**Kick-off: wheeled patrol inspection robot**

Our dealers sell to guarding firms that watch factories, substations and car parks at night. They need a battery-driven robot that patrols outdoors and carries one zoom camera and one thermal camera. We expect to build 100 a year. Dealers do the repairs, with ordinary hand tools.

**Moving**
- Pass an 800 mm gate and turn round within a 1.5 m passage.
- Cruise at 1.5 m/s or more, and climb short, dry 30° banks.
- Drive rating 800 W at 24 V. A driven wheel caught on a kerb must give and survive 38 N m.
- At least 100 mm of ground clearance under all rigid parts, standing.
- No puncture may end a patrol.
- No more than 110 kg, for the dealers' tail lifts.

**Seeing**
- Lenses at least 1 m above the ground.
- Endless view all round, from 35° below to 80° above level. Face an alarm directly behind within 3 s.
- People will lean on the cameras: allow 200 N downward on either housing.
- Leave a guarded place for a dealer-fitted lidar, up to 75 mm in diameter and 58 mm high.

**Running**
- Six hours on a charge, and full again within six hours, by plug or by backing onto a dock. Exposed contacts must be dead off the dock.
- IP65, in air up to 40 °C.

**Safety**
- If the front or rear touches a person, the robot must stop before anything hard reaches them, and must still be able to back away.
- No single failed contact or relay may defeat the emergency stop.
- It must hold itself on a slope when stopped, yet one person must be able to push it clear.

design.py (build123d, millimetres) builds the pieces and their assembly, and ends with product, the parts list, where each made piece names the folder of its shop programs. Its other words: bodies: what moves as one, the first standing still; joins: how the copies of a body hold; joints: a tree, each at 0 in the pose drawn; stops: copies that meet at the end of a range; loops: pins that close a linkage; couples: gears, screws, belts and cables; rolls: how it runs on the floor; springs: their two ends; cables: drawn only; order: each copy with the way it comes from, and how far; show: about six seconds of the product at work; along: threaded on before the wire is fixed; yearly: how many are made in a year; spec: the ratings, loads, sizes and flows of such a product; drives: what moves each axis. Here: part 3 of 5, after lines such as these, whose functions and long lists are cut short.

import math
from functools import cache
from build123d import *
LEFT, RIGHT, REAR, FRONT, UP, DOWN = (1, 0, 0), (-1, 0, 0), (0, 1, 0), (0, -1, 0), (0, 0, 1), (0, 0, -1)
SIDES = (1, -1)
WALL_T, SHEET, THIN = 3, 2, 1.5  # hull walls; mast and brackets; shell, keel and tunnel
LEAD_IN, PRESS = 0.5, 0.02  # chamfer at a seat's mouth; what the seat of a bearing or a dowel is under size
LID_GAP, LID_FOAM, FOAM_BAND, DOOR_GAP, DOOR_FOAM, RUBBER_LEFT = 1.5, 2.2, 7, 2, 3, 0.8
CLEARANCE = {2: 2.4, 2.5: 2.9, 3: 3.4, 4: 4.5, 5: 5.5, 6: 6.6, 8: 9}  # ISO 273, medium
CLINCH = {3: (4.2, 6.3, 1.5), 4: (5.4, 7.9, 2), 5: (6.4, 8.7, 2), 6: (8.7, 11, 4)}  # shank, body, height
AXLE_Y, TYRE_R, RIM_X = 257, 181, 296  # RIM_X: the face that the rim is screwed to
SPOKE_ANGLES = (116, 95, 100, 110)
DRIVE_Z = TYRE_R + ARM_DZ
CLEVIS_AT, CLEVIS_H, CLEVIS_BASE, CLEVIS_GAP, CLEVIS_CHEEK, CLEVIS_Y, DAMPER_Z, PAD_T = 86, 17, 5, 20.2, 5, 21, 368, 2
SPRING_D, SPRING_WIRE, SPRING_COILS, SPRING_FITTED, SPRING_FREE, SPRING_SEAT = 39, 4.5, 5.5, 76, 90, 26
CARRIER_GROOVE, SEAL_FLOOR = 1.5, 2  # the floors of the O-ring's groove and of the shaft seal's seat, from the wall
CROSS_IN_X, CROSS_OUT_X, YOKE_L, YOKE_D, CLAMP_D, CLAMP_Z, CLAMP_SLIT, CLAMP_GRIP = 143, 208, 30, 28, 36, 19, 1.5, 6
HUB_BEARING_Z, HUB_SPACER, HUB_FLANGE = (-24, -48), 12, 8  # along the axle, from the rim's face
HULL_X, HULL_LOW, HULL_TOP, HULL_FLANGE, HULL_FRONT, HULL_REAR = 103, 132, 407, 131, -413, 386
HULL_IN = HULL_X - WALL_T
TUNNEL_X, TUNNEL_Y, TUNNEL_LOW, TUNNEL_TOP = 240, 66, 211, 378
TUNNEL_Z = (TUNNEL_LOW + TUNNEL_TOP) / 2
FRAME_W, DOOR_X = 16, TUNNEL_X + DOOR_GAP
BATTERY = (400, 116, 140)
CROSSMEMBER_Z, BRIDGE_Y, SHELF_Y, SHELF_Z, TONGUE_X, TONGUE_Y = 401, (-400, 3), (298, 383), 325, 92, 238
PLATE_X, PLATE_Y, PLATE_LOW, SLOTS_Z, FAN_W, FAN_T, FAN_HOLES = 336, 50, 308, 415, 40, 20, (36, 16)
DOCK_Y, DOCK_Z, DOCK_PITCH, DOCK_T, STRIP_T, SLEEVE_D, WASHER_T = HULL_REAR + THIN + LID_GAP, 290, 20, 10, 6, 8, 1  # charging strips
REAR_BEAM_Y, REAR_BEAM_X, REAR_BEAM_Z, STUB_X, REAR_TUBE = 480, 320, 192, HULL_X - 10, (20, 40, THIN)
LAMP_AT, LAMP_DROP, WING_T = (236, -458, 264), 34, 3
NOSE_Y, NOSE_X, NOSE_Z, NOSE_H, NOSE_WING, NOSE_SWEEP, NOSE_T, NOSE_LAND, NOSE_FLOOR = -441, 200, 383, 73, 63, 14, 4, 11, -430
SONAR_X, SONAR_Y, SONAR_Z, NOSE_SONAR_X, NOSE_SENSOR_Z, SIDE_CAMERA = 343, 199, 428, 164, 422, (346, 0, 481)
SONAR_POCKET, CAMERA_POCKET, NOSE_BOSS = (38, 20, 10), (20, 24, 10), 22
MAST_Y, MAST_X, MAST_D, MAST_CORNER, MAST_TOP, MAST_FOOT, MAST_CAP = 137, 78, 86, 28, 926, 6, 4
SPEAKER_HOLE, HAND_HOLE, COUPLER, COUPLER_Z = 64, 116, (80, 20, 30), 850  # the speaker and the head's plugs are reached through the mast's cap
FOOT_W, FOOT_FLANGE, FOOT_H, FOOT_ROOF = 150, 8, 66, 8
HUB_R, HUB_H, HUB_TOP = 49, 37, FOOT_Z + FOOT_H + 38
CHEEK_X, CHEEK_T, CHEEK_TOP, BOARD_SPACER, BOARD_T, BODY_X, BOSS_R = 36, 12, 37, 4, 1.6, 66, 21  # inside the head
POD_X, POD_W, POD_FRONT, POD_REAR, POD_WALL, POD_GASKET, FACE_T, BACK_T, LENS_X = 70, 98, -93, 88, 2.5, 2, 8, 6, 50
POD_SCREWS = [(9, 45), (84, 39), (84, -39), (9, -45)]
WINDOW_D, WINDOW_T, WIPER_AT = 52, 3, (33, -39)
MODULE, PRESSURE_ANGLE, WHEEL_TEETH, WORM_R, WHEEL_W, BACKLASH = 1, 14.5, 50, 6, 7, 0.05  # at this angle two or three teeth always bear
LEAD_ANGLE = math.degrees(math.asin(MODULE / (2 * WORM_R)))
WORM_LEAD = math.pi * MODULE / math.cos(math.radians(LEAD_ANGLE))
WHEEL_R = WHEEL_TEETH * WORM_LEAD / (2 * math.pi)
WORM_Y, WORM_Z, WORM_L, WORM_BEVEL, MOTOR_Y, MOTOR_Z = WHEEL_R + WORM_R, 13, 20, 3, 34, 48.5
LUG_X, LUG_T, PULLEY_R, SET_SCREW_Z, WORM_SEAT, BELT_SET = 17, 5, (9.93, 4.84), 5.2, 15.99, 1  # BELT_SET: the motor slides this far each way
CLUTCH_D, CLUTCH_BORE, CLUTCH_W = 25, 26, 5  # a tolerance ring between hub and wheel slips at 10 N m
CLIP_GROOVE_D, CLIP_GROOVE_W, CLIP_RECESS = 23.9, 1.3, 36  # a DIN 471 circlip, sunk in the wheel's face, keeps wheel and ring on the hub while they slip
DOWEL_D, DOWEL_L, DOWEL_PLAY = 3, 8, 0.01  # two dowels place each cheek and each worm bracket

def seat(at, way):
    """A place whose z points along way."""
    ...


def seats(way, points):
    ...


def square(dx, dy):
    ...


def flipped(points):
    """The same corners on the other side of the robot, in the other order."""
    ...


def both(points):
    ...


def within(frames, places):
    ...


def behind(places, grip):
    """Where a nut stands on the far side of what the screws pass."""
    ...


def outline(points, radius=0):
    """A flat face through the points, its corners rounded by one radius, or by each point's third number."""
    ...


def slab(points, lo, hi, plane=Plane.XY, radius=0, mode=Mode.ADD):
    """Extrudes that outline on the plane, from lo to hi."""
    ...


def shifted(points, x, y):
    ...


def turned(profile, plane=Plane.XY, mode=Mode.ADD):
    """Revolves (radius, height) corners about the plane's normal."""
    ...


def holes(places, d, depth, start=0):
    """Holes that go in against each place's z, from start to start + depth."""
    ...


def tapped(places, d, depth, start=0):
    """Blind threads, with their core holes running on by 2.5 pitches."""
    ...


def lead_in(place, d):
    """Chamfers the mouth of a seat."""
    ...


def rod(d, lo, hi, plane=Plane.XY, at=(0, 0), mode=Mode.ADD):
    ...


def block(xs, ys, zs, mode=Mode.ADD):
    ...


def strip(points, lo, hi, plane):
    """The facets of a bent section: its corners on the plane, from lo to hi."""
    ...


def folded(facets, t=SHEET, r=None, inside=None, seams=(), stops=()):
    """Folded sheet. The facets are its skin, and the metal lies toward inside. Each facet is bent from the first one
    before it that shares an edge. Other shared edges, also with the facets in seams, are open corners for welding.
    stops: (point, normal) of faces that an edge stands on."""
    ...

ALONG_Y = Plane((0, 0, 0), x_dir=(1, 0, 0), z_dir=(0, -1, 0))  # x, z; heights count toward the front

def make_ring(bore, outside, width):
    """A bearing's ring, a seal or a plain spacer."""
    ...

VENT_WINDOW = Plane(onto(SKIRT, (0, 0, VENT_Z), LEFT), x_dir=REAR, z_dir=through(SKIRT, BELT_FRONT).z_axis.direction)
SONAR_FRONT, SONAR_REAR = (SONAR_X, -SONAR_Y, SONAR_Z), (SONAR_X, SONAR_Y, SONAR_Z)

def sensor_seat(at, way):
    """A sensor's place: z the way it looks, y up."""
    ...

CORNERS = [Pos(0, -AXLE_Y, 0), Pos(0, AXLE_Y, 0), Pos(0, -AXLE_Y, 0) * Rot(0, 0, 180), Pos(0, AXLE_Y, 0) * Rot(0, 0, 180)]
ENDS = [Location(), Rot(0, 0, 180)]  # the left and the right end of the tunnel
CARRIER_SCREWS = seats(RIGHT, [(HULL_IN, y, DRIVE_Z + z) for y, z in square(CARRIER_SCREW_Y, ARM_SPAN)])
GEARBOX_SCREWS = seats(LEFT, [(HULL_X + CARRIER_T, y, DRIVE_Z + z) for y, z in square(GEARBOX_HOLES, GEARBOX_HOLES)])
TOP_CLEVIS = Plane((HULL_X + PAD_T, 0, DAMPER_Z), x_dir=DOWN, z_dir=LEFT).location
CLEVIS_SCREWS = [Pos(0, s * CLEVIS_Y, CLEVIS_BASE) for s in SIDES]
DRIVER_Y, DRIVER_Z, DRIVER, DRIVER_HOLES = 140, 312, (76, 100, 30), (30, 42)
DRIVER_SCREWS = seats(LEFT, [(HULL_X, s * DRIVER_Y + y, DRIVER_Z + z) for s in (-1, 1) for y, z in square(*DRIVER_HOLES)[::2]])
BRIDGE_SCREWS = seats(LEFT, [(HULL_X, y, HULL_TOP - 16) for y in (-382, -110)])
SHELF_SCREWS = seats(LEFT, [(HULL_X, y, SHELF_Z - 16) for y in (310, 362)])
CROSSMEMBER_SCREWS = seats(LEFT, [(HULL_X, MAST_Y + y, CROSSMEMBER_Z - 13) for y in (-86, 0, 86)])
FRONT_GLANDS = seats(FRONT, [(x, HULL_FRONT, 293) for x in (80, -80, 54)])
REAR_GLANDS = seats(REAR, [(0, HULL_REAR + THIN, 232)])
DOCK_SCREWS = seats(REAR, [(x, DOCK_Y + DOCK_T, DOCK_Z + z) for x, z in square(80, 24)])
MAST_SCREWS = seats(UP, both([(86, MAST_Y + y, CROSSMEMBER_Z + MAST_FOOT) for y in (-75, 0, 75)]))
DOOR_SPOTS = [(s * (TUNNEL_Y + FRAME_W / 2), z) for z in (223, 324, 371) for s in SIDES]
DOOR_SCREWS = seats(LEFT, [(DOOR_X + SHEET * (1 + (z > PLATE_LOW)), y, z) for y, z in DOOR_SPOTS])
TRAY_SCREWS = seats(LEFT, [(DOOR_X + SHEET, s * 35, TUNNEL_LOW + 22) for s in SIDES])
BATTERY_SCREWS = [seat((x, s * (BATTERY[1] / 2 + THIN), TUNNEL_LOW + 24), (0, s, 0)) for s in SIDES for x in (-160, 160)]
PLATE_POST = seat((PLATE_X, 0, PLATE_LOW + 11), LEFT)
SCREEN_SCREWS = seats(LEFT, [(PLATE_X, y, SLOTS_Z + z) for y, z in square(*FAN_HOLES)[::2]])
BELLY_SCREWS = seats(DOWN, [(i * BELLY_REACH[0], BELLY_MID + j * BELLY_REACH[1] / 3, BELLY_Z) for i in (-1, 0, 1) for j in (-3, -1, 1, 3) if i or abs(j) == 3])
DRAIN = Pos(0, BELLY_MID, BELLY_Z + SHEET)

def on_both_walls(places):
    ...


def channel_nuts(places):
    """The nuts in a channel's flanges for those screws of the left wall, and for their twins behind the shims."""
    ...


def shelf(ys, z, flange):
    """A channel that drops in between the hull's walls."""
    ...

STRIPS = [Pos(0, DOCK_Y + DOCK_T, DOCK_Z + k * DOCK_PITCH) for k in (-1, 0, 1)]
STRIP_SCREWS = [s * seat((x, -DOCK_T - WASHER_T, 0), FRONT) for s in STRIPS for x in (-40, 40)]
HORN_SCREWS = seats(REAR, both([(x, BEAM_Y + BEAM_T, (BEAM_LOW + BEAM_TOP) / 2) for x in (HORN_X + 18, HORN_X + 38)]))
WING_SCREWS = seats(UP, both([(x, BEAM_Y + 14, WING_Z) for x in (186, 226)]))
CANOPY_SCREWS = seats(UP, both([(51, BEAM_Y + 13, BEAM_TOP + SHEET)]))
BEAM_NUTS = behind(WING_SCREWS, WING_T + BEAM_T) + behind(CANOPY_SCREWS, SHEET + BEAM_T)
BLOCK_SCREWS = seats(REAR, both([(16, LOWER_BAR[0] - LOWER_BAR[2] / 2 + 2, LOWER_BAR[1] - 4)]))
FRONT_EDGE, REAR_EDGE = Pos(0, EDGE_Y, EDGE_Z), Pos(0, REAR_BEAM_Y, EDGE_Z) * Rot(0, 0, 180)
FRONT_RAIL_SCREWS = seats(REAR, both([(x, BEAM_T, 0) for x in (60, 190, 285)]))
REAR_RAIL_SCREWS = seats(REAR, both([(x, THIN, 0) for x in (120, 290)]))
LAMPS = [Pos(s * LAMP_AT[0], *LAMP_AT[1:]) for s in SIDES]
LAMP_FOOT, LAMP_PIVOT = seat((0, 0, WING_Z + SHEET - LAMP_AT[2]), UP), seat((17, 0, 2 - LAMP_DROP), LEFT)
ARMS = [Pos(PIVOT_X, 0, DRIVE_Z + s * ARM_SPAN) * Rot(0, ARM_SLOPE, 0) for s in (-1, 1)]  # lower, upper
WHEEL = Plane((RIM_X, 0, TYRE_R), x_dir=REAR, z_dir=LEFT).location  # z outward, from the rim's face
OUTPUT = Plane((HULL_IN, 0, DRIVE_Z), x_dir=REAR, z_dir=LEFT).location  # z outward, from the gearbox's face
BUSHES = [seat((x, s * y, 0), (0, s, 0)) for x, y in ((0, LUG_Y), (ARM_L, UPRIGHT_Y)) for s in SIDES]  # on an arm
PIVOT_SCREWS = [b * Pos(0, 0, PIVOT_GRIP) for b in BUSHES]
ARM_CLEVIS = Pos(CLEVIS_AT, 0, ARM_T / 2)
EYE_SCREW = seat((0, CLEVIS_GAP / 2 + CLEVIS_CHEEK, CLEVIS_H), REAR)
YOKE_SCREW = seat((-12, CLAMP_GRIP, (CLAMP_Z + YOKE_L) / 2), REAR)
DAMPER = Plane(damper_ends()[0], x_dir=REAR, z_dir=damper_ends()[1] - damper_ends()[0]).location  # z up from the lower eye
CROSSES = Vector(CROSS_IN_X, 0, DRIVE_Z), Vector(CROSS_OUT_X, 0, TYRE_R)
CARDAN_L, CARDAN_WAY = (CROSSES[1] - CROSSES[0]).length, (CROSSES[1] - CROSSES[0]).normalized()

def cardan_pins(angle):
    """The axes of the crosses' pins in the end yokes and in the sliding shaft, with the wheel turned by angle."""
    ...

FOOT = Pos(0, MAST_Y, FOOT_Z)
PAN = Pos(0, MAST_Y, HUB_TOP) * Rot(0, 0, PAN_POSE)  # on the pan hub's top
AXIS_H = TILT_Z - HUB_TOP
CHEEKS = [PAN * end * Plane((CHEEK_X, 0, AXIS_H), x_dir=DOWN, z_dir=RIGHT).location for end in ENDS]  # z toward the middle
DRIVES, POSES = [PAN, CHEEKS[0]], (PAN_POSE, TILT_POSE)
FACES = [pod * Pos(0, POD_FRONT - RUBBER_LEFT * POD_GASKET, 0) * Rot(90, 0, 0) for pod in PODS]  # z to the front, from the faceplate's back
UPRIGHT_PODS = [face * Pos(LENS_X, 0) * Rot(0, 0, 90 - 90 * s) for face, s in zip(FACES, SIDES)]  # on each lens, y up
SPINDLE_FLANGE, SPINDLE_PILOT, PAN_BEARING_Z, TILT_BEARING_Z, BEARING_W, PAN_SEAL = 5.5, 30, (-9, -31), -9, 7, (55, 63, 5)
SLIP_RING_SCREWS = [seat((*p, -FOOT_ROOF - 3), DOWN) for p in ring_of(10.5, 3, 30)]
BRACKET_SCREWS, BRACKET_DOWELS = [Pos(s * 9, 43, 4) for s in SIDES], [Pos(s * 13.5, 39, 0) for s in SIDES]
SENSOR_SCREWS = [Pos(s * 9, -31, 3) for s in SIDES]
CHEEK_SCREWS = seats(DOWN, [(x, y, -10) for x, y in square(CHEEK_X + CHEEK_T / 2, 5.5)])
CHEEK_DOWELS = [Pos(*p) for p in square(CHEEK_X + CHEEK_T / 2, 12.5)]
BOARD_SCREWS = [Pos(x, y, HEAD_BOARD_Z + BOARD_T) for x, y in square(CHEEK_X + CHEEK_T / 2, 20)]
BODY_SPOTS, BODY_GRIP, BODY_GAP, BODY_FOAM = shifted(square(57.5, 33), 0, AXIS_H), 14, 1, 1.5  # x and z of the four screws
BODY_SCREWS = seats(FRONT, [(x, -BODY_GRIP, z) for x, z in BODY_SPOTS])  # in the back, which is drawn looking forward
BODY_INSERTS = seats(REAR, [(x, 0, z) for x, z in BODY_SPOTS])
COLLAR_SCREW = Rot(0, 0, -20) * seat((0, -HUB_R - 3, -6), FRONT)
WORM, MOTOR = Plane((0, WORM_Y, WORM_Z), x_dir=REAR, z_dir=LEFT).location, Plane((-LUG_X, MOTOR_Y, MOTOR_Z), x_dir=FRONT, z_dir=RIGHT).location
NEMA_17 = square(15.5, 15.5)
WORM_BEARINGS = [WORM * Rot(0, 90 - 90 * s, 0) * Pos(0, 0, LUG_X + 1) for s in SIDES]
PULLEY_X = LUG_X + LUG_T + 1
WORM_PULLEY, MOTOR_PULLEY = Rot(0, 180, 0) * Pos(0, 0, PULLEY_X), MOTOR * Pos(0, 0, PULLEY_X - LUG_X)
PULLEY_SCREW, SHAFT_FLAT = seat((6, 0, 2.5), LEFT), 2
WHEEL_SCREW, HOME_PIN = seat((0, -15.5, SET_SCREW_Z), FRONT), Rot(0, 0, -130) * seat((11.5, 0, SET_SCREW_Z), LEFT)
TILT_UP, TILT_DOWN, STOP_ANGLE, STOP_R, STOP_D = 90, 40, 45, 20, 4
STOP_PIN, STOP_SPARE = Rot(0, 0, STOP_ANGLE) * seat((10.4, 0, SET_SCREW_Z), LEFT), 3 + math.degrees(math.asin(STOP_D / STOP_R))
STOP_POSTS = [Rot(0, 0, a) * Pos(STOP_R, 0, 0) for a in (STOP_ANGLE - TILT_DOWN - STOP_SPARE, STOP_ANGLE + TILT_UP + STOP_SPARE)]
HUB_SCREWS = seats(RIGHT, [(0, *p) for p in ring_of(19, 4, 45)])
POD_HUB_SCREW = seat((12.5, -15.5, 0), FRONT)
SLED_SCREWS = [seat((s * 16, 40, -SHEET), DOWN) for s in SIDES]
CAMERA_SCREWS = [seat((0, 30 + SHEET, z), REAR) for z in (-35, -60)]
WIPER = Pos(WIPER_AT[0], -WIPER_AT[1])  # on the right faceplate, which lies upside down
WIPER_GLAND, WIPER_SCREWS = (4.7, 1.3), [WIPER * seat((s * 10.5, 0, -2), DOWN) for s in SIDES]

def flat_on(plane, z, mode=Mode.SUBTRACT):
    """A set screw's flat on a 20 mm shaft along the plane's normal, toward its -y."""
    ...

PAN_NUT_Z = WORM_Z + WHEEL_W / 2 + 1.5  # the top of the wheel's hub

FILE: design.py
def make_pan_spacer():
    """Between the inner rings. It is lapped to suit, so that the tight nut leaves the bearings 0.01 of preload."""
    return make_ring(20.1, 23.5, PAN_BEARING_Z[0] - PAN_BEARING_Z[1] - BEARING_W)


def make_slip_ring():
    with BuildPart() as p:
        turned([(0, -32), (6.25, -32), (6.25, -3), (14, -3), (14, 0), (2.5, 0), (2.5, 6), (0, 6)], Plane((0, 0, -FOOT_ROOF)))
        holes(SLIP_RING_SCREWS, CLEARANCE[3], 3)
    return p.part


HEAD_SEAT = 32 - PRESS
HUB_WAIST, HUB_RECESS = 14.5, PAN_SEAL[2] - HUB_H
HUB_BORES = ([(PAN_SEAL[1] / 2 + LEAD_IN, -HUB_H), (PAN_SEAL[1] / 2, LEAD_IN - HUB_H), (PAN_SEAL[1] / 2, HUB_RECESS), (HEAD_SEAT / 2 + LEAD_IN, HUB_RECESS), (HEAD_SEAT / 2, HUB_RECESS + LEAD_IN),
              (HEAD_SEAT / 2, PAN_BEARING_Z[1] + BEARING_W), (HUB_WAIST, PAN_BEARING_Z[1] + BEARING_W)],
             [(HEAD_SEAT / 2 + LEAD_IN, 0), (HEAD_SEAT / 2, -LEAD_IN), (HEAD_SEAT / 2, PAN_BEARING_Z[0]), (HUB_WAIST, PAN_BEARING_Z[0])])  # from below, and from above


def make_pan_hub():
    """The head's neck. Its bearings stand back to back, 22 apart: 200 N on a pod give each 1.1 kN, of 2.45 that it bears."""
    with BuildPart() as p:
        turned([(HUB_R, 0), (HUB_R, -HUB_H), *HUB_BORES[0], *reversed(HUB_BORES[1])])
        holes(CHEEK_SCREWS, CLEARANCE[4], 10)
        holes(CHEEK_SCREWS, 8, HUB_H, -HUB_H)
        holes(CHEEK_DOWELS + BRACKET_DOWELS, DOWEL_D - PRESS, DOWEL_L / 2 + 1)
        tapped(BRACKET_SCREWS, 3, 8, 4)
        tapped(SENSOR_SCREWS, 3, 8, 3)
        tapped([COLLAR_SCREW], 3, 6, 3)
    return p.part


def make_cheek():
    """Carries a tilt bearing. x points down, z to the head's middle."""
    here, boss = CHEEKS[0].inverse() * PAN, CHEEK_X - BODY_X
    with BuildPart() as p:
        slab([(AXIS_H, 17), (24, 49), (-24, 49), (-CHEEK_TOP, 30), (-CHEEK_TOP, -30), (-24, -49), (24, -49), (AXIS_H, -17)], -CHEEK_T, 0, radius=3)
        rod(2 * BOSS_R, boss, 0)
        turned([(0, 0), (13.5, 0), (13.5, -2), (HEAD_SEAT / 2, -2), (HEAD_SEAT / 2, boss), (0, boss)], mode=Mode.SUBTRACT)
        lead_in(seat((0, 0, boss), DOWN), HEAD_SEAT)
        holes(BRACKET_SCREWS, 3, CHEEK_T, 4)
        holes(SENSOR_SCREWS, 3, CHEEK_T, 3)
        holes(STOP_POSTS, STOP_D - PRESS, 9)
        holes(BRACKET_DOWELS, DOWEL_D - PRESS, DOWEL_L / 2 + 1)
        holes(behind([here * s for s in CHEEK_DOWELS[::3]], 0), DOWEL_D + DOWEL_PLAY, DOWEL_L / 2 + 1)
        tapped([here * s for s in CHEEK_SCREWS[::3]], 4, 12, 10)
        tapped([here * s for s in BOARD_SCREWS[::3]], 3, 6, BOARD_T + BOARD_SPACER)
    return p.part


# The leads leave the shaft beside the pan motor, toward the rear, where they hang in a free loop over the whole range
TILT_SHAFT_X, LEAD_HOLE, LEAD_HOLE_D = POD_X + 17, Rot(-60, 0, 0) * Pos(11.5, 0, 10), 10


def make_tilt_shaft():
    """Hollow for the camera leads"""
    with BuildPart() as p:
        turned([(6, -TILT_SHAFT_X), (9.5, -TILT_SHAFT_X), (10, 0.5 - TILT_SHAFT_X), (10, TILT_SHAFT_X - 0.5), (9.5, TILT_SHAFT_X), (6, TILT_SHAFT_X)], Plane.YZ)
        along = Plane((0, 0, 0), x_dir=DOWN, z_dir=LEFT)
        for s in SIDES:
            flat_on(along, s * (POD_X + POD_HUB_SCREW.position.X))
        flat_on(Plane((0, 0, 0), x_dir=UP, z_dir=LEFT), CHEEK_X - SET_SCREW_Z)
        holes([LEAD_HOLE], LEAD_HOLE_D, 9)
    return p.part


def make_lead_grommet():
    r = LEAD_HOLE_D / 2 - 0.02
    with BuildPart() as p:
        turned([(r - 1, -4.5, 0.4), (r, -4.5), (r, 0), (r + 1, 0), (r + 1, 1.5, 0.5), (r - 1, 1.5, 1.2)])
    return p.part


def make_worm_bracket():
    """Two lugs for the worm's bearings; the tall one carries the motor"""
    x, near, far, base = LUG_X + LUG_T, WORM_Y - 10.5, 47, BRACKET_SCREWS[0].position.Z
    sole = [(near, 9.5), (28, 0), (far, 0)]  # cut back 2.5 from the pins in the wheel's hub
    tower = [(MOTOR_Y + 21, MOTOR_Z - 18, 0), (MOTOR_Y + 21, MOTOR_Z + 21, 4), (MOTOR_Y - 21, MOTOR_Z + 21, 4), (MOTOR_Y - 21, MOTOR_Z - 18, 0)]
    with BuildPart() as p:
        slab([*sole, (far, 24), (near, 24)], -x, x, Plane.YZ)
        slab([*sole, (far, 24, 8), *tower, (near, 24, 8)], -x, -LUG_X, Plane.YZ)
        block((-LUG_X, LUG_X), (0, 60), (base, 30), Mode.SUBTRACT)
        holes([WORM], WORM_SEAT, 2 * x, -x)
        for end in WORM_BEARINGS:
            lead_in(end * Pos(0, 0, LUG_T - 1), WORM_SEAT)
        with BuildSketch(Plane(MOTOR)):  # slots, to tension the belt
            SlotCenterToCenter(2 * BELT_SET, 22.5, 90)
            with Locations(*NEMA_17):
                SlotCenterToCenter(2 * BELT_SET, CLEARANCE[3], 90)
        extrude(amount=LUG_T, mode=Mode.SUBTRACT)
        holes(BRACKET_SCREWS, CLEARANCE[3], base)
        holes(BRACKET_DOWELS, DOWEL_D + DOWEL_PLAY, base, -base)
    return p.part


WORM_PROFILE = [(2.1, LUG_X + 14), (2.5, LUG_X + 13.6), (2.5, LUG_X + 1), (4, LUG_X + 1), (4, WORM_L / 2), (WORM_R + MODULE, WORM_L / 2 - WORM_BEVEL),
                (WORM_R + MODULE, WORM_BEVEL - WORM_L / 2), (4, -WORM_L / 2), (4, -LUG_X - 1), (2.5, -LUG_X - 1), (2.5, -PULLEY_X - 11.6), (2.1, -PULLEY_X - 12)]
WORM_ROOT, WORM_FLAT_Z = WORM_R - 1.25 * MODULE, (WORM_PULLEY * PULLEY_SCREW).position.Z
WORM_GAP = WORM_LEAD / 2 - 2.5 * MODULE * math.tan(math.radians(PRESSURE_ANGLE))  # the groove's width at its root


def make_worm():
    """One start, right-handed"""
    mouth = WORM_GAP / 2 + (WORM_R + MODULE + 0.2 - WORM_ROOT) * math.tan(math.radians(PRESSURE_ANGLE))
    groove = Plane.XZ * outline([(WORM_ROOT, -WORM_GAP / 2), (WORM_R + MODULE + 0.2, -mouth), (WORM_R + MODULE + 0.2, mouth), (WORM_ROOT, WORM_GAP / 2)])
    turn = Solid.sweep(groove, Edge.make_helix(WORM_LEAD, WORM_LEAD, WORM_R), is_frenet=True)
    with BuildPart() as p:
        turned([(0, WORM_PROFILE[0][1]), *WORM_PROFILE, (0, WORM_PROFILE[-1][1])])
        for k in range(-4, 4):
            add(Pos(0, 0, k * WORM_LEAD) * turn, mode=Mode.SUBTRACT)
        block((-SHAFT_FLAT, -3), (-3, 3), (WORM_FLAT_Z - 1.8, WORM_FLAT_Z + 1.8), Mode.SUBTRACT)  # the pulley's screw stands in it, and takes the thrust
    return p.part


WHEEL_LOW, WHEEL_HIGH = WORM_Z - WHEEL_W / 2, WORM_Z + WHEEL_W / 2
CLIP_Z = WHEEL_LOW + CLUTCH_W
WHEEL_HUB = [(11.7, -2), (11.7, -1.5), (13.2, -1.5), (13.2, 1), (16, 1), (16, WHEEL_LOW), (CLUTCH_D / 2, WHEEL_LOW), (CLUTCH_D / 2, PAN_NUT_Z - LEAD_IN), (CLUTCH_D / 2 - LEAD_IN, PAN_NUT_Z)]


def make_worm_wheel():
    """Involute teeth at the worm's lead angle."""
    pressure, step = math.radians(PRESSURE_ANGLE), math.tau / WHEEL_TEETH
    base, root = WHEEL_R * math.cos(pressure), WHEEL_R - 1.25 * MODULE
    involute = lambda a: math.tan(a) - a
    half = lambda r: (WORM_LEAD / 2 - BACKLASH) / (2 * WHEEL_R) + involute(pressure) - involute(math.acos(min(1, base / r)))
    twist = math.degrees(WHEEL_W * math.tan(math.radians(LEAD_ANGLE)) / WHEEL_R)
    radii, edges = (root, base, WHEEL_R, WHEEL_R + MODULE), []
    point = lambda r, a: Vector(r * math.cos(a), r * math.sin(a), WHEEL_LOW)
    for k in range(WHEEL_TEETH):
        a = math.radians(90 - twist / 2) + (k + 0.5) * step
        up, down = [point(r, a - half(r)) for r in radii], [point(r, a + half(r)) for r in reversed(radii)]
        edges += [Edge.make_line(*up[:2]), Edge.make_three_point_arc(*up[1:]), Edge.make_line(up[-1], down[0]),
                  Edge.make_three_point_arc(*down[:-1]), Edge.make_line(*down[-2:]), Edge.make_line(down[-1], point(root, a + step - half(root)))]
    with BuildPart() as p:
        add(Solid.extrude_linear_with_rotation(Face(Wire(edges)), (0, 0, WHEEL_LOW), (0, 0, WHEEL_W), twist))
        rod(CLUTCH_BORE, WHEEL_LOW, WHEEL_HIGH, mode=Mode.SUBTRACT)
        rod(CLIP_RECESS, CLIP_Z, WHEEL_HIGH, mode=Mode.SUBTRACT)
        lead_in(seat((0, 0, WHEEL_LOW), DOWN), CLUTCH_BORE)
    return p.part


def make_wheel_hub():
    """Fast on the shaft, so that the home pin keeps its place when the wheel slips."""
    with BuildPart() as p:
        turned([(10.01, WHEEL_HUB[0][1]), *WHEEL_HUB, (10.01, PAN_NUT_Z)])
        lead_in(seat((0, 0, WHEEL_HUB[0][1]), DOWN), 20.02)
        turned(shifted([(0, 0), (1, 0), (1, CLIP_GROOVE_W), (0, CLIP_GROOVE_W)], CLIP_GROOVE_D / 2, CLIP_Z), mode=Mode.SUBTRACT)
        holes([WHEEL_SCREW], 5, 8, -1)
        holes([HOME_PIN], 2 - PRESS, 8, -5)
        holes([STOP_PIN], STOP_D - PRESS, 8, -6)
    return p.part


def make_wheel_circlip():
    """DIN 471, 25 x 1.2, as it lies in its groove"""
    with BuildPart() as p:
        turned(shifted([(0, 0), (3, 0), (3, 1.2), (0, 1.2)], CLIP_GROOVE_D / 2, 0))
        block((0, CLUTCH_D), (-2, 2), (0, CLIP_GROOVE_W), Mode.SUBTRACT)
    return p.part


def make_home_sensor():
    with BuildPart() as p:
        block((-13, 13), (-35, -27), (0, 3))
        block((-4, 4), (-36, -17.5), (0, 9))
        block((-4, 4), (-23, -17), (SET_SCREW_Z - 1.8, SET_SCREW_Z + 1.8), Mode.SUBTRACT)
        holes(SENSOR_SCREWS, CLEARANCE[3], 3)
    return p.part


def make_flanged_ring():
    """Outer ring of an F625 bearing"""
    with BuildPart() as p:
        turned([(4.3, 0), (8, 0), (8, 4), (9, 4), (9, 5), (4.3, 5)])
    return p.part


def make_stepper():
    """NEMA 17, 23 long"""
    with BuildPart() as p:
        slab([(21, 17), (17, 21), (-17, 21), (-21, 17), (-21, -17), (-17, -21), (17, -21), (21, -17)], -23, 0)
        rod(22, 0, 2)
        rod(5.06, -18, 2, mode=Mode.SUBTRACT)
        holes([Pos(*s) for s in NEMA_17], 3, 5)
    return p.part


def make_stepper_rotor():
    with BuildPart() as p:
        rod(5, -18, 18)
        block((SHAFT_FLAT, 3), (-3, 3), (4, 18), Mode.SUBTRACT)
    return p.part


def make_pulley(r):
    """GT2, 6 wide, drawn without its teeth"""
    with BuildPart() as p:
        turned([(2.51, 0), (4, 0), (4, 0.4), (7, 0.4), (7, 4.4), (r + 1.6, 4.4), (r + 1.6, 4.8), (r, 4.8), (r, 11.4), (r + 1.6, 11.4), (r + 1.6, 12), (2.51, 12)])
        holes([PULLEY_SCREW], 3, 6, -1)
    return p.part


def make_belt():
    with BuildPart() as p:
        for more, mode in ((1.1, Mode.ADD), (0, Mode.SUBTRACT)):
            centres, radii = (Vector(WORM_Y, WORM_Z), Vector(MOTOR_Y, MOTOR_Z)), [r + more for r in PULLEY_R]
            way = (centres[1] - centres[0]).normalized()
            lean = math.degrees(math.acos((radii[0] - radii[1]) / (centres[1] - centres[0]).length))
            a, b, c, d = [centres[k] + way.rotate(Axis.Z, s * lean) * radii[k] for k, s in ((0, 1), (0, -1), (1, -1), (1, 1))]
            loop = Wire([Edge.make_three_point_arc(a, centres[0] - way * radii[0], b), Edge.make_line(b, c), Edge.make_three_point_arc(c, centres[1] + way * radii[1], d), Edge.make_line(d, a)])
            extrude(Plane.YZ.offset(-PULLEY_X - 11.1) * Face(loop), 6, dir=LEFT, mode=mode)
    return p.part


# The body's skin across the tilt axis: x, half depth, bottom and top about the axis, fullness
BODY_ROWS = [(0, 66, -63, 73, 4.5), (16, 66, -63, 72, 4.5), (32, 66, -62.5, 69, 4.5), (44, 65, -61, 65, 4.1), (55, 60, -58, 59, 3.1), (BODY_X, 55, -55, 55, 2.4)]


def body_half(wall):
    """The front half of the body, or with a wall the room inside it."""
    sections = []
    for x, half, low, high, n in flipped(BODY_ROWS[1:]) + BODY_ROWS:
        x, mid, tall = max(min(x, BODY_X - wall), wall - BODY_X), AXIS_H + (low + high) / 2, (high - low) / 2 - wall
        turns = [math.pi * k / 16 for k in range(17)]
        reach = [(abs(math.cos(t)) ** n + abs(math.sin(t)) ** n) ** (-1 / n) for t in turns]
        points = [Vector(x, -(half - wall) * r * math.sin(t), mid + tall * r * math.cos(t)) for t, r in zip(turns, reach)]
        curve = Edge.make_spline(points, [Vector(FRONT), Vector(REAR)], parameters=list(range(17)))
        sections.append(Wire([curve, Edge.make_line(points[-1], points[0])]))
    return Solid.make_loft(sections)


COLLAR_SEAL_Z = (-16, -12)

@cache
def body_shell(back):
    """A half of the body up to the middle plane, with a lug for each screw."""
    with BuildPart() as room:
        add(body_half(3))
        for x, z in BODY_SPOTS:
            s = math.copysign(1, x)
            block((s * (CHEEK_X + CHEEK_T + 1.5), s * BODY_X), (-BODY_GRIP, 1), (z - 7, z + 7), Mode.SUBTRACT)
            if back:
                block((x - s * 5, s * BODY_X), (-70, 1), (z - 5, z + 5), Mode.SUBTRACT)
        for s in SIDES:
            rod(2 * BOSS_R + 8, *sorted((s * (BODY_X - 7), s * BODY_X)), Plane.YZ, (0, AXIS_H), Mode.SUBTRACT)
    with BuildPart() as p:
        add(body_half(0))
        turned([(0, -19), (HUB_R + 2, -19), (HUB_R + 4, -14), (HUB_R + 4, 12), (0, 12)])
        if not back:
            extrude(ALONG_Y.offset(61) * outline(shifted(square(38, 43), 0, AXIS_H + 3), 10), 5.6, dir=FRONT, taper=45)  # raised panel
        add(room.part, mode=Mode.SUBTRACT)
        block((-80, 80), (0, 80), (-30, 140), Mode.SUBTRACT)
        rod(2 * HUB_R + 0.4, -30, 10, mode=Mode.SUBTRACT)
        rod(2 * (HUB_R + BODY_GAP), *COLLAR_SEAL_Z, mode=Mode.SUBTRACT)
        rod(2 * (BOSS_R + BODY_GAP), -80, 80, Plane.YZ, (0, AXIS_H), Mode.SUBTRACT)
    return p.part


def body_cover(back):
    """The halves meet on four stops, with the seal's gap between their rims."""
    add(body_shell(back))
    block((-80, 80), (-BODY_GAP / 2, 1), (-30, 140), Mode.SUBTRACT)
    for at in BODY_SPOTS:
        rod(8, 0, BODY_GAP, ALONG_Y, at)


def make_body_front():
    with BuildPart() as p:
        body_cover(False)
        holes(BODY_INSERTS, 4, 8)
        holes([COLLAR_SCREW], CLEARANCE[3], 6)
        holes([COLLAR_SCREW], 7, 10, -10)
    return p.part


def make_body_back():
    with BuildPart() as p:
        body_cover(True)
        holes(BODY_SCREWS, CLEARANCE[3], BODY_GRIP)
        holes(BODY_SCREWS, 6.2, 60, -60)
    return p.part


def make_body_seal():
    """Foam between the rims of the two halves, and round the hub and both bosses."""
    rims = [f for f in body_shell(False).faces().filter_by(Plane.XZ) if abs(f.center().Y) < 0.01]
    with BuildPart() as p:
        extrude(rims, BODY_FOAM / 2, dir=REAR, both=True)
        for at in BODY_SPOTS:
            rod(8.4, -1, 1, ALONG_Y, at, Mode.SUBTRACT)
        low, high = COLLAR_SEAL_Z
        turned(shifted(square(BODY_FOAM / 2, (high - low) / 2 - 0.2), HUB_R + BODY_FOAM / 2, (low + high) / 2))
        for s in SIDES:
            turned(shifted(square(BODY_FOAM / 2, 2), BOSS_R + BODY_FOAM / 2, s * (BODY_X - 3.5)), Plane((0, 0, AXIS_H), x_dir=UP, z_dir=LEFT))
    return p.part


POD_OUTLINE = [(0, 54, 7), (94, 48, 13), (POD_W, 0, 60), (94, -48, 13), (0, -54, 7)]


def pod_section(rib=True):
    """The pod's extruded wall, with a lobe for a screw in each corner."""
    with BuildSketch(mode=Mode.PRIVATE) as room:
        add(outline(POD_OUTLINE))
        offset(amount=-POD_WALL)
        with Locations(*POD_SCREWS):
            Circle(4.5, mode=Mode.SUBTRACT)
        with Locations(*[(x + math.copysign(4.5, x - LENS_X), y + math.copysign(4.5, y)) for x, y in POD_SCREWS]):
            Rectangle(11, 11, mode=Mode.SUBTRACT)
    with BuildSketch(mode=Mode.PRIVATE) as s:
        add(outline(POD_OUTLINE))
        if rib:
            add(outline(shifted(square(2, 2.5), POD_W + 0.5, 0), 1))
        add(room.faces().sort_by(SortBy.AREA)[-1], mode=Mode.SUBTRACT)
    return s.face()


def make_pod_shell():
    with BuildPart() as p:
        extrude(ALONG_Y.offset(-POD_REAR) * pod_section(), POD_REAR - POD_FRONT, dir=FRONT)
        tapped([seat((x, y, z), way) for x, z in POD_SCREWS for y, way in ((POD_FRONT, FRONT), (POD_REAR, REAR))], 3, 9)
        holes([seat((0, 0, 0), RIGHT)], 24, POD_WALL)
        holes(HUB_SCREWS, CLEARANCE[4], POD_WALL)
    return p.part


def make_pod_pad():
    """On the pod's inner wall."""
    with BuildPart() as p:
        slab(square(72, 46), -SHEET, 0, Plane.YZ, 5)
        holes([seat((-SHEET, 0, 0), RIGHT)], 50, SHEET)
    return p.part


def make_pod_gasket():
    with BuildPart() as p:
        extrude(pod_section(False), POD_GASKET, dir=DOWN)
        holes([Pos(*s) for s in POD_SCREWS], CLEARANCE[3], POD_GASKET)
    return p.part


PLATE_BEVEL = 1.5


def pod_plate(thick):
    slab(POD_OUTLINE, 0, thick)
    chamfer(faces().sort_by(Axis.Z)[-1].edges(), PLATE_BEVEL)
    holes([Pos(*s, thick) for s in POD_SCREWS], CLEARANCE[3], thick)
    holes([Pos(*s, thick) for s in POD_SCREWS], 6.5, 3.2)


def make_pod_back():
    with BuildPart() as p:
        pod_plate(BACK_T)
    return p.part


def faceplate(side):
    pod_plate(FACE_T)
    slab(shifted(square(8, 3), LENS_X, SIDES[side] * 51), 0, 5, radius=1.5)  # the lug on top
    holes([Pos(LENS_X, 0, FACE_T)], WINDOW_D + 0.2, WINDOW_T)
    holes([Pos(LENS_X, 0, FACE_T)], WINDOW_D - 6, FACE_T)
    tapped([FACES[side].inverse() * UPRIGHT_PODS[side] * s for s in SLED_SCREWS], 3, 5, SHEET)


def make_thermal_faceplate():
    with BuildPart() as p:
        faceplate(0)
        holes([Pos(28, 39, FACE_T)], 4.2, 3)  # seat of the light sensor
    return p.part


def make_camera_faceplate():
    with BuildPart() as p:
        faceplate(1)
        holes([WIPER], 3.2, FACE_T, -FACE_T)
        holes([WIPER], WIPER_GLAND[0], WIPER_GLAND[1], -WIPER_GLAND[1])  # O-ring 3 x 1
        tapped(WIPER_SCREWS, 2, 5, 2)
    return p.part


POD_HUB_PROFILE = [(11.5, CHEEK_X - TILT_BEARING_Z - POD_X), (11.98, CHEEK_X - TILT_BEARING_Z - POD_X + 0.5), (11.98, POD_WALL), (24, POD_WALL), (24, POD_WALL + 6), (16, POD_WALL + 6), (16, 17)]


def make_pod_hub():
    with BuildPart() as p:
        turned([(10.01, POD_HUB_PROFILE[0][1]), *POD_HUB_PROFILE, (10.01, 17)], Plane.YZ)
        lead_in(seat((POD_HUB_PROFILE[0][1], 0, 0), RIGHT), 20.02)
        holes(HUB_SCREWS, 4, 6, POD_WALL)
        holes([POD_HUB_SCREW], 5, 8, -1)
    return p.part


def make_sled():
    """A camera hangs under it"""
    with BuildPart() as p:
        add(folded(strip([(30, -72), (30, 0), (46, 0)], -22, 22, Plane.YZ)))
        holes(SLED_SCREWS + CAMERA_SCREWS, CLEARANCE[3], SHEET)
    return p.part


def make_zoom_camera():
    with BuildPart() as p:
        block((-25, 25), (-28, 30), (-96, -14))
        turned([(0, -14), (22, -14), (22, -2), (19, -2), (17, -5), (0, -4)])
        holes(CAMERA_SCREWS, 3, 6, SHEET)
    return p.part


def make_thermal_camera():
    with BuildPart() as p:
        block((-22, 22), (-22, 30), (-72, -28))
        turned([(0, -28), (17, -28), (21, -20), (21, -2), (18, -2), (16, -5), (0, -4)])
        holes(CAMERA_SCREWS, 3, 6, SHEET)
    return p.part


def make_wiper_motor():
    with BuildPart() as p:
        slab(square(14, 5), -2, 0, radius=2)
        slab(square(6, 5), -30, 0, radius=2)
        rod(3.06, -8, 0, mode=Mode.SUBTRACT)
        holes([WIPER.inverse() * s for s in WIPER_SCREWS], CLEARANCE[2], 2)
    return p.part


BLADE_H, BLADE_X, BLADE_Y, BLADE_L, BLADE_PRESS, WIPER_T = 2, -14, -38, 55, 0.1, 3
# The leaf is bent LEAF_FREE degrees further than it sits: 3.2 mm at 0.29 N/mm press the blade's middle with 0.9 N, which drags with 0.04 N m
LEAF_T, LEAF_W, LEAF_KNEE, LEAF_SLOPE, LEAF_FREE = 0.3, 6, -9, 3, 6.5
LEAF_SCREWS = [Pos(BLADE_X, y, WIPER_T + LEAF_T) for y in (1, -3.5)]
LEAF_UNDERSIDE = Plane(Pos(BLADE_X, LEAF_KNEE, WIPER_T) * Rot(LEAF_SLOPE, 0, 0))
WIPER_FRAME = WIPER * Pos(0, 0, FACE_T + BLADE_H)


def make_wiper_shaft():
    with BuildPart() as p:
        rod(3, -8, FACE_T + BLADE_H + WIPER_T)
        block((1, 2), (-2, 2), (FACE_T + BLADE_H, 20), Mode.SUBTRACT)
    return p.part


def make_wiper_arm():
    x0, x1 = BLADE_X - LEAF_W / 2, BLADE_X + LEAF_W / 2
    with BuildPart() as p:
        slab([(4.5, 4.5, 4), (x0, 4.5, 2), (x0, -7, 1), (x1, -7, 1), (x1 + 3, -4.5, 1), (4.5, -4.5, 4)], 0, WIPER_T)
        rod(3.2, 0, WIPER_T, mode=Mode.SUBTRACT)
        block((1.1, 2), (-2, 2), (0, WIPER_T))  # the shaft's flat
        holes(LEAF_SCREWS, 2, WIPER_T, LEAF_T)
    return p.part


def make_wiper_spring():
    tip = LEAF_UNDERSIDE.from_local_coords((0, BLADE_Y - 3 - LEAF_KNEE))
    with BuildPart() as p:
        add(folded(strip([(3.5, WIPER_T), (LEAF_KNEE, WIPER_T), (tip.Y, tip.Z)], BLADE_X - LEAF_W / 2, BLADE_X + LEAF_W / 2, Plane.YZ), LEAF_T, 2, inside=(BLADE_X, 0, 20)))
        holes(LEAF_SCREWS, CLEARANCE[2], LEAF_T)
    return p.part


def make_wiper_blade():
    """A lip on a steel spine, which rocks on the rubber saddle in its middle."""
    section = both([(0.3, -BLADE_H - BLADE_PRESS), (0.5, -0.5), (1.5, -0.5), (1.5, 0.7)])
    with BuildPart() as p:
        block((BLADE_X - 1.5, BLADE_X + 1.5), (BLADE_Y - 3, BLADE_Y + 3), (0, WIPER_T))
        split(bisect_by=LEAF_UNDERSIDE, keep=Keep.BOTTOM)
        slab(shifted(section, BLADE_X, 0), -BLADE_Y - BLADE_L / 2, BLADE_L / 2 - BLADE_Y, ALONG_Y)
    return p.part


def make_window():
    with BuildPart() as p:
        rod(WINDOW_D, 0, WINDOW_T)
    return p.part


# ---------------------------------------------------------------- electrics

# Cased units on the bridge and on the power shelf: their middle, and their size
UNITS = {"Computer": ((0, -129, HULL_TOP), (150, 104, 48)), "Router": ((-50, -369, HULL_TOP), (86, 56, 24)), "Sonar hub": ((50, -369, HULL_TOP), (86, 56, 24)),
         "Inertial unit": ((0, -27, HULL_TOP), (40, 36, 18)), "RTK receiver": ((-62, -27, HULL_TOP), (60, 44, 20)), "Remote receiver": ((62, -27, HULL_TOP), (56, 36, 18)),
         "Drive fuses": ((-37, 262, SHELF_Z), (104, 44, 32)), "Contactor": ((55, 262, SHELF_Z), (70, 44, 56)),
         "Charge unit": ((-61, 311, SHELF_Z), (56, 44, 32)), "Fuse block": ((30, 311, SHELF_Z), (120, 44, 36)),
         "Converter 12 V": ((-48, 359, SHELF_Z), (76, 40, 26)), "Converter 5 V": ((48, 359, SHELF_Z), (76, 40, 26))}
BRIDGE_UNITS, SHELF_UNITS = list(UNITS)[:6], list(UNITS)[6:]
# Terminals are drawn with their plug, or with the boot of their angled lug: pitch in a row, width and depth
TERMINALS, SOCKET_H, ROW_Y = {"stud": (24, 16, 16), "XT60": (20, 16, 8), "plug": (15, 12, 9), "screw": (10, 8, 8)}, 8, 10
POWER_ROWS = {  # the front and the rear row, from right to left
    "Drive fuses": [("XT60", ["3", "4", "2", "1"]), ("stud", ["minus", "plus"])], "Contactor": [("stud", ["out", "in"]), ("plug", ["coil"])],
    "Charge unit": [("screw", ["dock 3", "dock 2", "dock 1"]), ("plug", ["socket", "battery"])],
    "Fuse block": [("stud", ["drives minus", "minus", "plus", "drives plus"]), ("plug", ["12 V", "board", "head", "5 V"])]}
BATTERY_PLUG, BATTERY_PLUG_AT, CHARGE_PLUG_Y = (16, 37, 81), Pos(BATTERY[0] / 2 + 14, 0, 117), -36  # a mated pair of SB50 housings, upright on the battery's end
SWITCH_D, SWITCH_L = 44, 38
CONTROL_BOARD, CONTROL_SIZE, CONTROL_HOLES = Pos(0, -262, HULL_TOP + 6), (140, 90), [*square(65, 40), (0, 40), (0, -40)]
CONTROL_PLUGS = {"supply": (-50, 39), "head drives": (-35, 39), "remote": (-18, 39), "computer": (14, 39), "stop button": (31, 39), "contactor": (49, 39), "drivers": (62, 23), "rear edge": (62, 6),
                 "release": (-62, 20), "left fan": (62, -8), "right fan": (-62, -8), "left lamp": (50, -39), "right lamp": (-50, -39), "front edge": (32, -39)}
HEAD_BOARD_SIZE, HEAD_HOLES = (94, 58), [tuple(s.position)[:2] for s in BOARD_SCREWS]
HEAD_PLUGS = {"tilt sensor": (29, 1), "thermal camera": (17.5, 1), "zoom camera": (5, 1), "wiper": (-6.5, 1), "pan motor": (-29, 1),
              "tilt motor": (-30, -1), "slip ring": (-16.5, -1), "video": (-1, -1), "pan sensor": (11.5, -1)}  # x, and the rear or the front edge
CONTROL_SCREWS = [CONTROL_BOARD * Pos(*p, BOARD_T) for p in CONTROL_HOLES]
BRIDGE_SLOTS, BRIDGE_SLOT, UNIT_FOOT = [(s * 82, y) for s in SIDES for y in (-297, -227)], square(9.5, 28), 3
BATTERY_AT = Pos(0, 0, TUNNEL_LOW + 2 * THIN)


def unit_holes(name):
    w, d, _ = UNITS[name][1]
    return [Pos(*p, UNIT_FOOT) for p in square(w / 2 - 6, d / 2 - 6)[::2]]


def unit_screws(names):
    return [Pos(*UNITS[name][0]) * s for name in names for s in unit_holes(name)]


def in_row(kind, labels, middle):
    return {label: middle * Pos(TERMINALS[kind][0] * (k - (len(labels) - 1) / 2), 0) for k, label in enumerate(labels)}


def power_rows(name):
    return [(kind, in_row(kind, labels, Pos(0, y, UNITS[name][1][2]))) for (kind, labels), y in zip(POWER_ROWS[name], (-ROW_Y, ROW_Y))]


COUPLER_SOCKETS = {**in_row("plug", ["video", "power"], Pos(0, -COUPLER[1] / 2, COUPLER[2] / 2)),
                   **in_row("plug", ["24 V", "RS-485", "zoom", "thermal", "drives"], Pos(0, -COUPLER[1] / 2, -COUPLER[2] / 2) * Rot(0, 180, 0))}
SWITCH_STUDS = in_row("stud", ["out", "in"], Pos(0, 0, -SWITCH_L - SOCKET_H) * Rot(0, 180, 0))


def terminal(kind, place):
    _, w, d = TERMINALS[kind]
    slab(square(w / 2, d / 2), -SOCKET_H, 0, Plane(place), 7 if kind == "stud" else 1)


def make_unit(name):
    """A cased unit with a foot at two corners, and on its lid two rows of terminals or a strip of keyed sockets."""
    w, d, h = UNITS[name][1]
    with BuildPart() as p:
        if name in POWER_ROWS:
            slab(square(w / 2, d / 2), 0, h - SOCKET_H, radius=3)
            for kind, row in power_rows(name):
                for place in row.values():
                    terminal(kind, place)
        else:
            slab(square(w / 2, d / 2), 0, h - 5, radius=3)
            block((5 - w / 2, w / 2 - 5), (-6, 6), (0, h))
        for foot in unit_holes(name):
            slab(square(6, 6), 0, h, Plane(foot), mode=Mode.SUBTRACT)
        holes(unit_holes(name), CLEARANCE[4], UNIT_FOOT)
    return p.part


def make_bridge():
    with BuildPart() as p:
        shelf(BRIDGE_Y, HULL_TOP, 25)
        holes(channel_nuts(BRIDGE_SCREWS), CLINCH[4][0], SHEET)
        holes(unit_screws(BRIDGE_UNITS), CLINCH[4][0], SHEET, UNIT_FOOT)
        holes(CONTROL_SCREWS, 4.2, 12)
        for x, y in BRIDGE_SLOTS:
            slab(shifted(BRIDGE_SLOT, x, y), HULL_TOP - SHEET, HULL_TOP, radius=8, mode=Mode.SUBTRACT)
    return p.part


def make_power_shelf():
    with BuildPart() as p:
        shelf(SHELF_Y, SHELF_Z, 25)
        slab(both([(TONGUE_X, TONGUE_Y, 4), (TONGUE_X, SHELF_Y[0], 0)]), SHELF_Z - SHEET, SHELF_Z)
        holes(channel_nuts(SHELF_SCREWS), CLINCH[4][0], SHEET)
        holes(unit_screws(SHELF_UNITS), CLINCH[4][0], SHEET, UNIT_FOOT)
    return p.part


def bare_board(size, spots):
    with BuildPart() as p:
        slab(square(size[0] / 2, size[1] / 2), 0, BOARD_T)
        holes([Pos(*s, BOARD_T) for s in spots], 3.2, BOARD_T)
    return p.part


def make_control_board():
    return bare_board(CONTROL_SIZE, CONTROL_HOLES)


def make_head_board():
    return bare_board(HEAD_BOARD_SIZE, HEAD_HOLES)


def make_battery():
    """Its two plugs are pulled upward, behind the left door."""
    (w, d, h), (thick, wide, long), (x, _, top) = BATTERY, BATTERY_PLUG, BATTERY_PLUG_AT.position
    with BuildPart() as p:
        slab(shifted(square(d / 2, h / 2), 0, h / 2), -w / 2, w / 2, Plane.YZ, 4)
        slab(square(thick / 2, wide / 2), -long, 0, Plane(BATTERY_PLUG_AT), 2)
        block((w / 2, x), (-wide / 2, wide / 2), (top - long, top - long / 2))
        block((w / 2, x + thick / 2), (CHARGE_PLUG_Y - 6, CHARGE_PLUG_Y + 6), (top - 3 * SOCKET_H, top - SOCKET_H))
        terminal("XT60", BATTERY_PLUG_AT * Pos(0, CHARGE_PLUG_Y))
        holes([BATTERY_AT.inverse() * s for s in BATTERY_SCREWS], 5, 10, THIN)
    return p.part


def make_motor_driver():
    """It lies on the hull's wall, which cools it; z points into the hull."""
    w, h, deep = DRIVER
    with BuildPart() as p:
        slab(square(w / 2, h / 2), 0, 10, radius=3)
        slab(square(w / 2 - 2, h / 2 - 8), 0, deep - 6, radius=2)
        for s in SIDES:
            block((8 - w / 2, w / 2 - 8), (s * 24, s * 38), (0, deep))
        holes([seat((*s, 0), DOWN) for s in square(*DRIVER_HOLES)], 4, 9)
    return p.part


def make_fan():
    """Two 40 mm rotors in one frame."""
    rotors = [(s * FAN_W / 2, 0) for s in SIDES]
    with BuildPart() as p:
        slab(square(FAN_W, FAN_W / 2), -FAN_T, 0, radius=3)
        for at in rotors:
            turned([(10, -FAN_T), (19, -FAN_T), (19, 0), (10, 0)], Plane((*at, 0)), Mode.SUBTRACT)
            with Locations((*at, -FAN_T / 2)), PolarLocations(14.5, 5):
                Box(10, 1.2, FAN_T - 4)
        holes([Pos(*s) for s in square(*FAN_HOLES)], CLEARANCE[3], FAN_T)
    return p.part


def make_vent_screen():
    """Keeps leaves and stones from the filter."""
    with BuildPart() as p:
        slab(square(FAN_W, FAN_W / 2), -SHEET, 0, radius=3)
        with GridLocations(5, 5, 13, 7):
            Box(4.2, 4.2, 2 * SHEET, mode=Mode.SUBTRACT)
        holes([Pos(*s) for s in square(*FAN_HOLES)], 3, SHEET)
    return p.part


def panel_fitting(head, depth):
    with BuildPart() as p:
        turned([*head, (14.5, 0), (11, 0), (11, -14), (10, -14), (10, -depth), (0, -depth)])
    return p.part


def make_stop_button():
    return panel_fitting([(0, 28), (12, 27), (20, 22), (20, 17), (10, 15), (10, 7), (14.5, 6)], 36)


def make_main_switch():
    """It goes in from inside, and has its nut and its key outside."""
    with BuildPart() as p:
        turned([(0, 10), (10.5, 10), (11, 9.5), (11, -THIN), (SWITCH_D / 2, -THIN), (SWITCH_D / 2, -SWITCH_L), (0, -SWITCH_L)])
        slab(square(3, 10), 10, 26, radius=2)
        for place in SWITCH_STUDS.values():
            terminal("stud", place)
    return p.part


def make_release_button():
    return panel_fitting([(0, 9), (10, 9), (10, 7), (14.5, 6)], 36)


def make_charge_socket():
    return panel_fitting([(0, 14), (11, 14), (12, 13), (12, 3), (14.5, 3)], 26)


def make_breather():
    with BuildPart() as p:
        turned([(0, 4), (4, 4), (5, 3), (5, 0), (3, 0), (3, -5), (0, -5)])
    return p.part

# ---------------------------------------------------------------- where the copies stand

def lifted(places, z):
    return [place * Pos(0, 0, z) for place in places]


def at_corners(places):
    return within(CORNERS, places)


def cardan_places(angle):
    ends, middle = cardan_pins(angle)
    turn = Rot(0, 0, angle)
    return {"yokes": [OUTPUT * turn * Pos(0, 0, CROSS_IN_X - HULL_IN) * Rot(180, 0, 0), WHEEL * turn * Pos(0, 0, CROSS_OUT_X - RIM_X)],
            "crosses": [Plane(c, x_dir=ends, z_dir=ends.cross(middle)).location for c in CROSSES],
            "sleeve": [Plane(CROSSES[0], x_dir=middle, z_dir=CARDAN_WAY).location], "spline": [Plane(CROSSES[1], x_dir=middle, z_dir=-CARDAN_WAY).location]}


def cardan(part):
    return [corner * place for corner, angle in zip(CORNERS, SPOKE_ANGLES) for place in cardan_places(angle)[part]]


HERE = [Location()]
WHEELS = [corner * WHEEL * Rot(0, 0, angle) for corner, angle in zip(CORNERS, SPOKE_ANGLES)]
CLEVISES = at_corners([ARMS[1] * ARM_CLEVIS, TOP_CLEVIS])
SONARS = [sensor_seat((s * NOSE_SONAR_X, NOSE_FLOOR - NOSE_BOSS, NOSE_SENSOR_Z), FRONT) for s in SIDES]
SONARS += [sensor_seat((s * x, y, z), (s, 0, 0)) for x, y, z in (SONAR_REAR, SONAR_FRONT) for s in SIDES]
CAMERAS = [sensor_seat((0, NOSE_FLOOR - NOSE_BOSS - 6, NOSE_SENSOR_Z), FRONT), *within(ENDS, [sensor_seat(SIDE_CAMERA, LEFT)])]
WORMS = [drive * WORM * Rot(0, 0, -WHEEL_TEETH * pose) for drive, pose in zip(DRIVES, POSES)]
PULLEYS = within(WORMS, [WORM_PULLEY]), within(DRIVES, [MOTOR_PULLEY])
HEAD_BEARINGS = [PAN * Pos(0, 0, z) for z in PAN_BEARING_Z] + lifted(CHEEKS, TILT_BEARING_Z)
SPINDLE = FOOT * Pos(0, 0, FOOT_H)
GLANDS, UNIT_SCREWS, VENTS = FRONT_GLANDS + REAR_GLANDS, unit_screws(UNITS), within(ENDS, [VENT_WINDOW.location])
LAMP_PIVOTS = [lamp * end * LAMP_PIVOT for lamp, end in zip(LAMPS, ENDS)]
TUNNEL_HALVES = [Pos(0, 0, TUNNEL_Z) * Rot(a, 0, 0) for a in (0, 180)]
TRAY_DOOR_SCREWS, WALL_CLEVIS_SCREWS = within(ENDS, TRAY_SCREWS), at_corners(within([TOP_CLEVIS], CLEVIS_SCREWS))
SHELF_WALL_SCREWS = on_both_walls(BRIDGE_SCREWS) + on_both_walls(SHELF_SCREWS)

AT = {
    # hull
    "Tunnel half": TUNNEL_HALVES, "Tunnel edge strip": within(TUNNEL_HALVES, [sensor_seat((0, TUNNEL_Y, 0), FRONT)]), "Damper pad": CORNERS,
    **dict.fromkeys(["Door frame", "Door gasket", "Battery door", "Side plate"], ENDS),
    "Rear beam": [Pos(0, REAR_BEAM_Y - REAR_TUBE[0] / 2, REAR_BEAM_Z)],
    "Rear stub": [sensor_seat((s * STUB_X, HULL_REAR + THIN, REAR_BEAM_Z), REAR) for s in SIDES],
    "Clevis nut": behind(WALL_CLEVIS_SCREWS, CLEVIS_BASE + PAD_T + WALL_T), "Beam nut": BEAM_NUTS,
    "Dock standoff": lifted(DOCK_SCREWS, -DOCK_T - LID_GAP - THIN), "Door standoff": within(ENDS, seats(LEFT, [(TUNNEL_X - SHEET, *p) for p in DOOR_SPOTS])),
    "Gland": GLANDS, "Gland nut": behind(GLANDS, THIN),
    "Dock strip": STRIPS, "Strip screw": STRIP_SCREWS, "Strip washer": lifted(STRIP_SCREWS, -WASHER_T), "Strip sleeve": lifted(STRIP_SCREWS, -WASHER_T - DOCK_T), "Dock screw": DOCK_SCREWS,
    "Belly screw": BELLY_SCREWS, "Belly standoff": lifted(BELLY_SCREWS, -SHEET - LID_GAP - THIN), "Drain valve": [DRAIN],
    "Crossmember screw": on_both_walls(CROSSMEMBER_SCREWS), "Crossmember nut": channel_nuts(CROSSMEMBER_SCREWS), "Mast nut": behind(MAST_SCREWS, MAST_FOOT + SHEET),
    "Battery": [BATTERY_AT], "Battery screw": BATTERY_SCREWS, "Tray screw": TRAY_DOOR_SCREWS, "Tray nut": behind(TRAY_DOOR_SCREWS, SHEET + THIN),
    "Door screw": within(ENDS, DOOR_SCREWS[:2]), "Plate screw": within(ENDS, DOOR_SCREWS[2:]),
    "Plate post": lifted(within(ENDS, [PLATE_POST]), -SHEET), "Post screw": within(ENDS, [PLATE_POST]), "Post nut": behind(within(ENDS, [PLATE_POST]), PLATE_X - DOOR_X),
    "Vent screen": within(ENDS, [sensor_seat((PLATE_X - SHEET, 0, SLOTS_Z), LEFT)]), "Screen screw": within(ENDS, SCREEN_SCREWS),
    "Shim": [sensor_seat((-HULL_IN, s.position.Y, s.position.Z), LEFT) for s in SHELF_SCREWS + BRIDGE_SCREWS + CROSSMEMBER_SCREWS],
    # electrics
    "Motor driver": [sensor_seat((s * HULL_IN, v * DRIVER_Y, DRIVER_Z), (-s, 0, 0)) for s in SIDES for v in (-1, 1)],
    "Driver screw": DRIVER_SCREWS + on_both_walls(DRIVER_SCREWS)[4:],
    **{name: [Pos(*at)] for name, (at, _) in UNITS.items()},
    "Unit screw": UNIT_SCREWS, "Unit nut": behind(UNIT_SCREWS, UNIT_FOOT + SHEET),
    "Bridge edge strip": [Pos(*p, HULL_TOP - SHEET) for p in BRIDGE_SLOTS], "Mast edge strip": [Pos(0, MAST_Y, CROSSMEMBER_Z - SHEET)],
    "Shelf screw": SHELF_WALL_SCREWS, "Shelf nut": channel_nuts(BRIDGE_SCREWS) + channel_nuts(SHELF_SCREWS),
    "Control board": [CONTROL_BOARD], "Standoff": lifted(CONTROL_SCREWS, -8 - BOARD_T), "Control board screw": CONTROL_SCREWS,
    # bumpers
    "Horn screw": HORN_SCREWS, "Block screw": BLOCK_SCREWS, "Wing screw": WING_SCREWS + CANOPY_SCREWS,
    **dict.fromkeys(["Front rail", "Front edge"], [FRONT_EDGE]), **dict.fromkeys(["Rear rail", "Rear edge"], [REAR_EDGE]),
    "Rail screw": within([FRONT_EDGE], FRONT_RAIL_SCREWS) + within([REAR_EDGE], REAR_RAIL_SCREWS),
    **dict.fromkeys(["Lamp", "Lamp lens", "Lamp bracket"], LAMPS),
    "Lamp foot screw": within(LAMPS, [LAMP_FOOT]), "Lamp foot nut": behind(within(LAMPS, [LAMP_FOOT]), SHEET + WING_T),
    "Lamp pivot screw": LAMP_PIVOTS, "Lamp pivot nut": behind(LAMP_PIVOTS, 2 * LAMP_PIVOT.position.X),
    # corners
    "Corner carrier": at_corners([Pos(HULL_X, 0, DRIVE_Z)]), "Carrier screw": at_corners(CARRIER_SCREWS), "Gearbox screw": at_corners(GEARBOX_SCREWS),
    "Carrier O-ring": at_corners([OUTPUT * Pos(0, 0, WALL_T + CARRIER_GROOVE / 2)]), "Shaft seal": at_corners([OUTPUT * Pos(0, 0, WALL_T + SEAL_FLOOR)]),
    "Gearmotor": [corner * OUTPUT * Rot(0, 0, a) for corner, a in zip(CORNERS, (0, 180, 180, 0))],
    "Gearmotor shaft": [corner * OUTPUT * Rot(0, 0, a) for corner, a in zip(CORNERS, SPOKE_ANGLES)],
    **dict.fromkeys(["Cardan yoke", "Boot cuff"], cardan("yokes")), "Cardan cross": cardan("crosses"), "Cardan sleeve": cardan("sleeve"), "Cardan spline": cardan("spline"),
    "Yoke screw": within(cardan("yokes"), [YOKE_SCREW]), "Cardan boot": at_corners([Plane(c, x_dir=REAR, z_dir=CARDAN_WAY * s).location for c, s in zip(CROSSES, SIDES)]),
    "Wishbone": at_corners(ARMS), "Pivot bush": at_corners(within(ARMS, BUSHES)), "Pivot screw": at_corners(within(ARMS, PIVOT_SCREWS)),
    "Clevis": CLEVISES, "Arm clevis screw": within(CLEVISES[::2], CLEVIS_SCREWS), "Wall clevis screw": WALL_CLEVIS_SCREWS,
    "Eye screw": within(CLEVISES, [EYE_SCREW]), "Eye nut": behind(within(CLEVISES, [EYE_SCREW]), CLEVIS_GAP + 2 * CLEVIS_CHEEK),
    **dict.fromkeys(["Damper body", "Damper rod"], at_corners([DAMPER])),
    "Spring": at_corners([DAMPER * Pos(0, 0, SPRING_SEAT)]), "Preload ring": at_corners([DAMPER * Pos(0, 0, SPRING_SEAT + SPRING_FITTED)]),
    "Upright": at_corners([WHEEL]), "Hub circlip": at_corners([WHEEL * Pos(0, 0, HUB_BEARING_Z[1] - 1.75)]),
    **dict.fromkeys(["Hub bearing outer", "Hub bearing inner"], at_corners([WHEEL * Pos(0, 0, z) for z in HUB_BEARING_Z])),
    **dict.fromkeys(["Hub axle", "Axle key", "Rim"], WHEELS),

    "Hub spacer": lifted(WHEELS, HUB_BEARING_Z[0] - HUB_SPACER), "Locknut": behind(WHEELS, -HUB_BEARING_Z[1]),
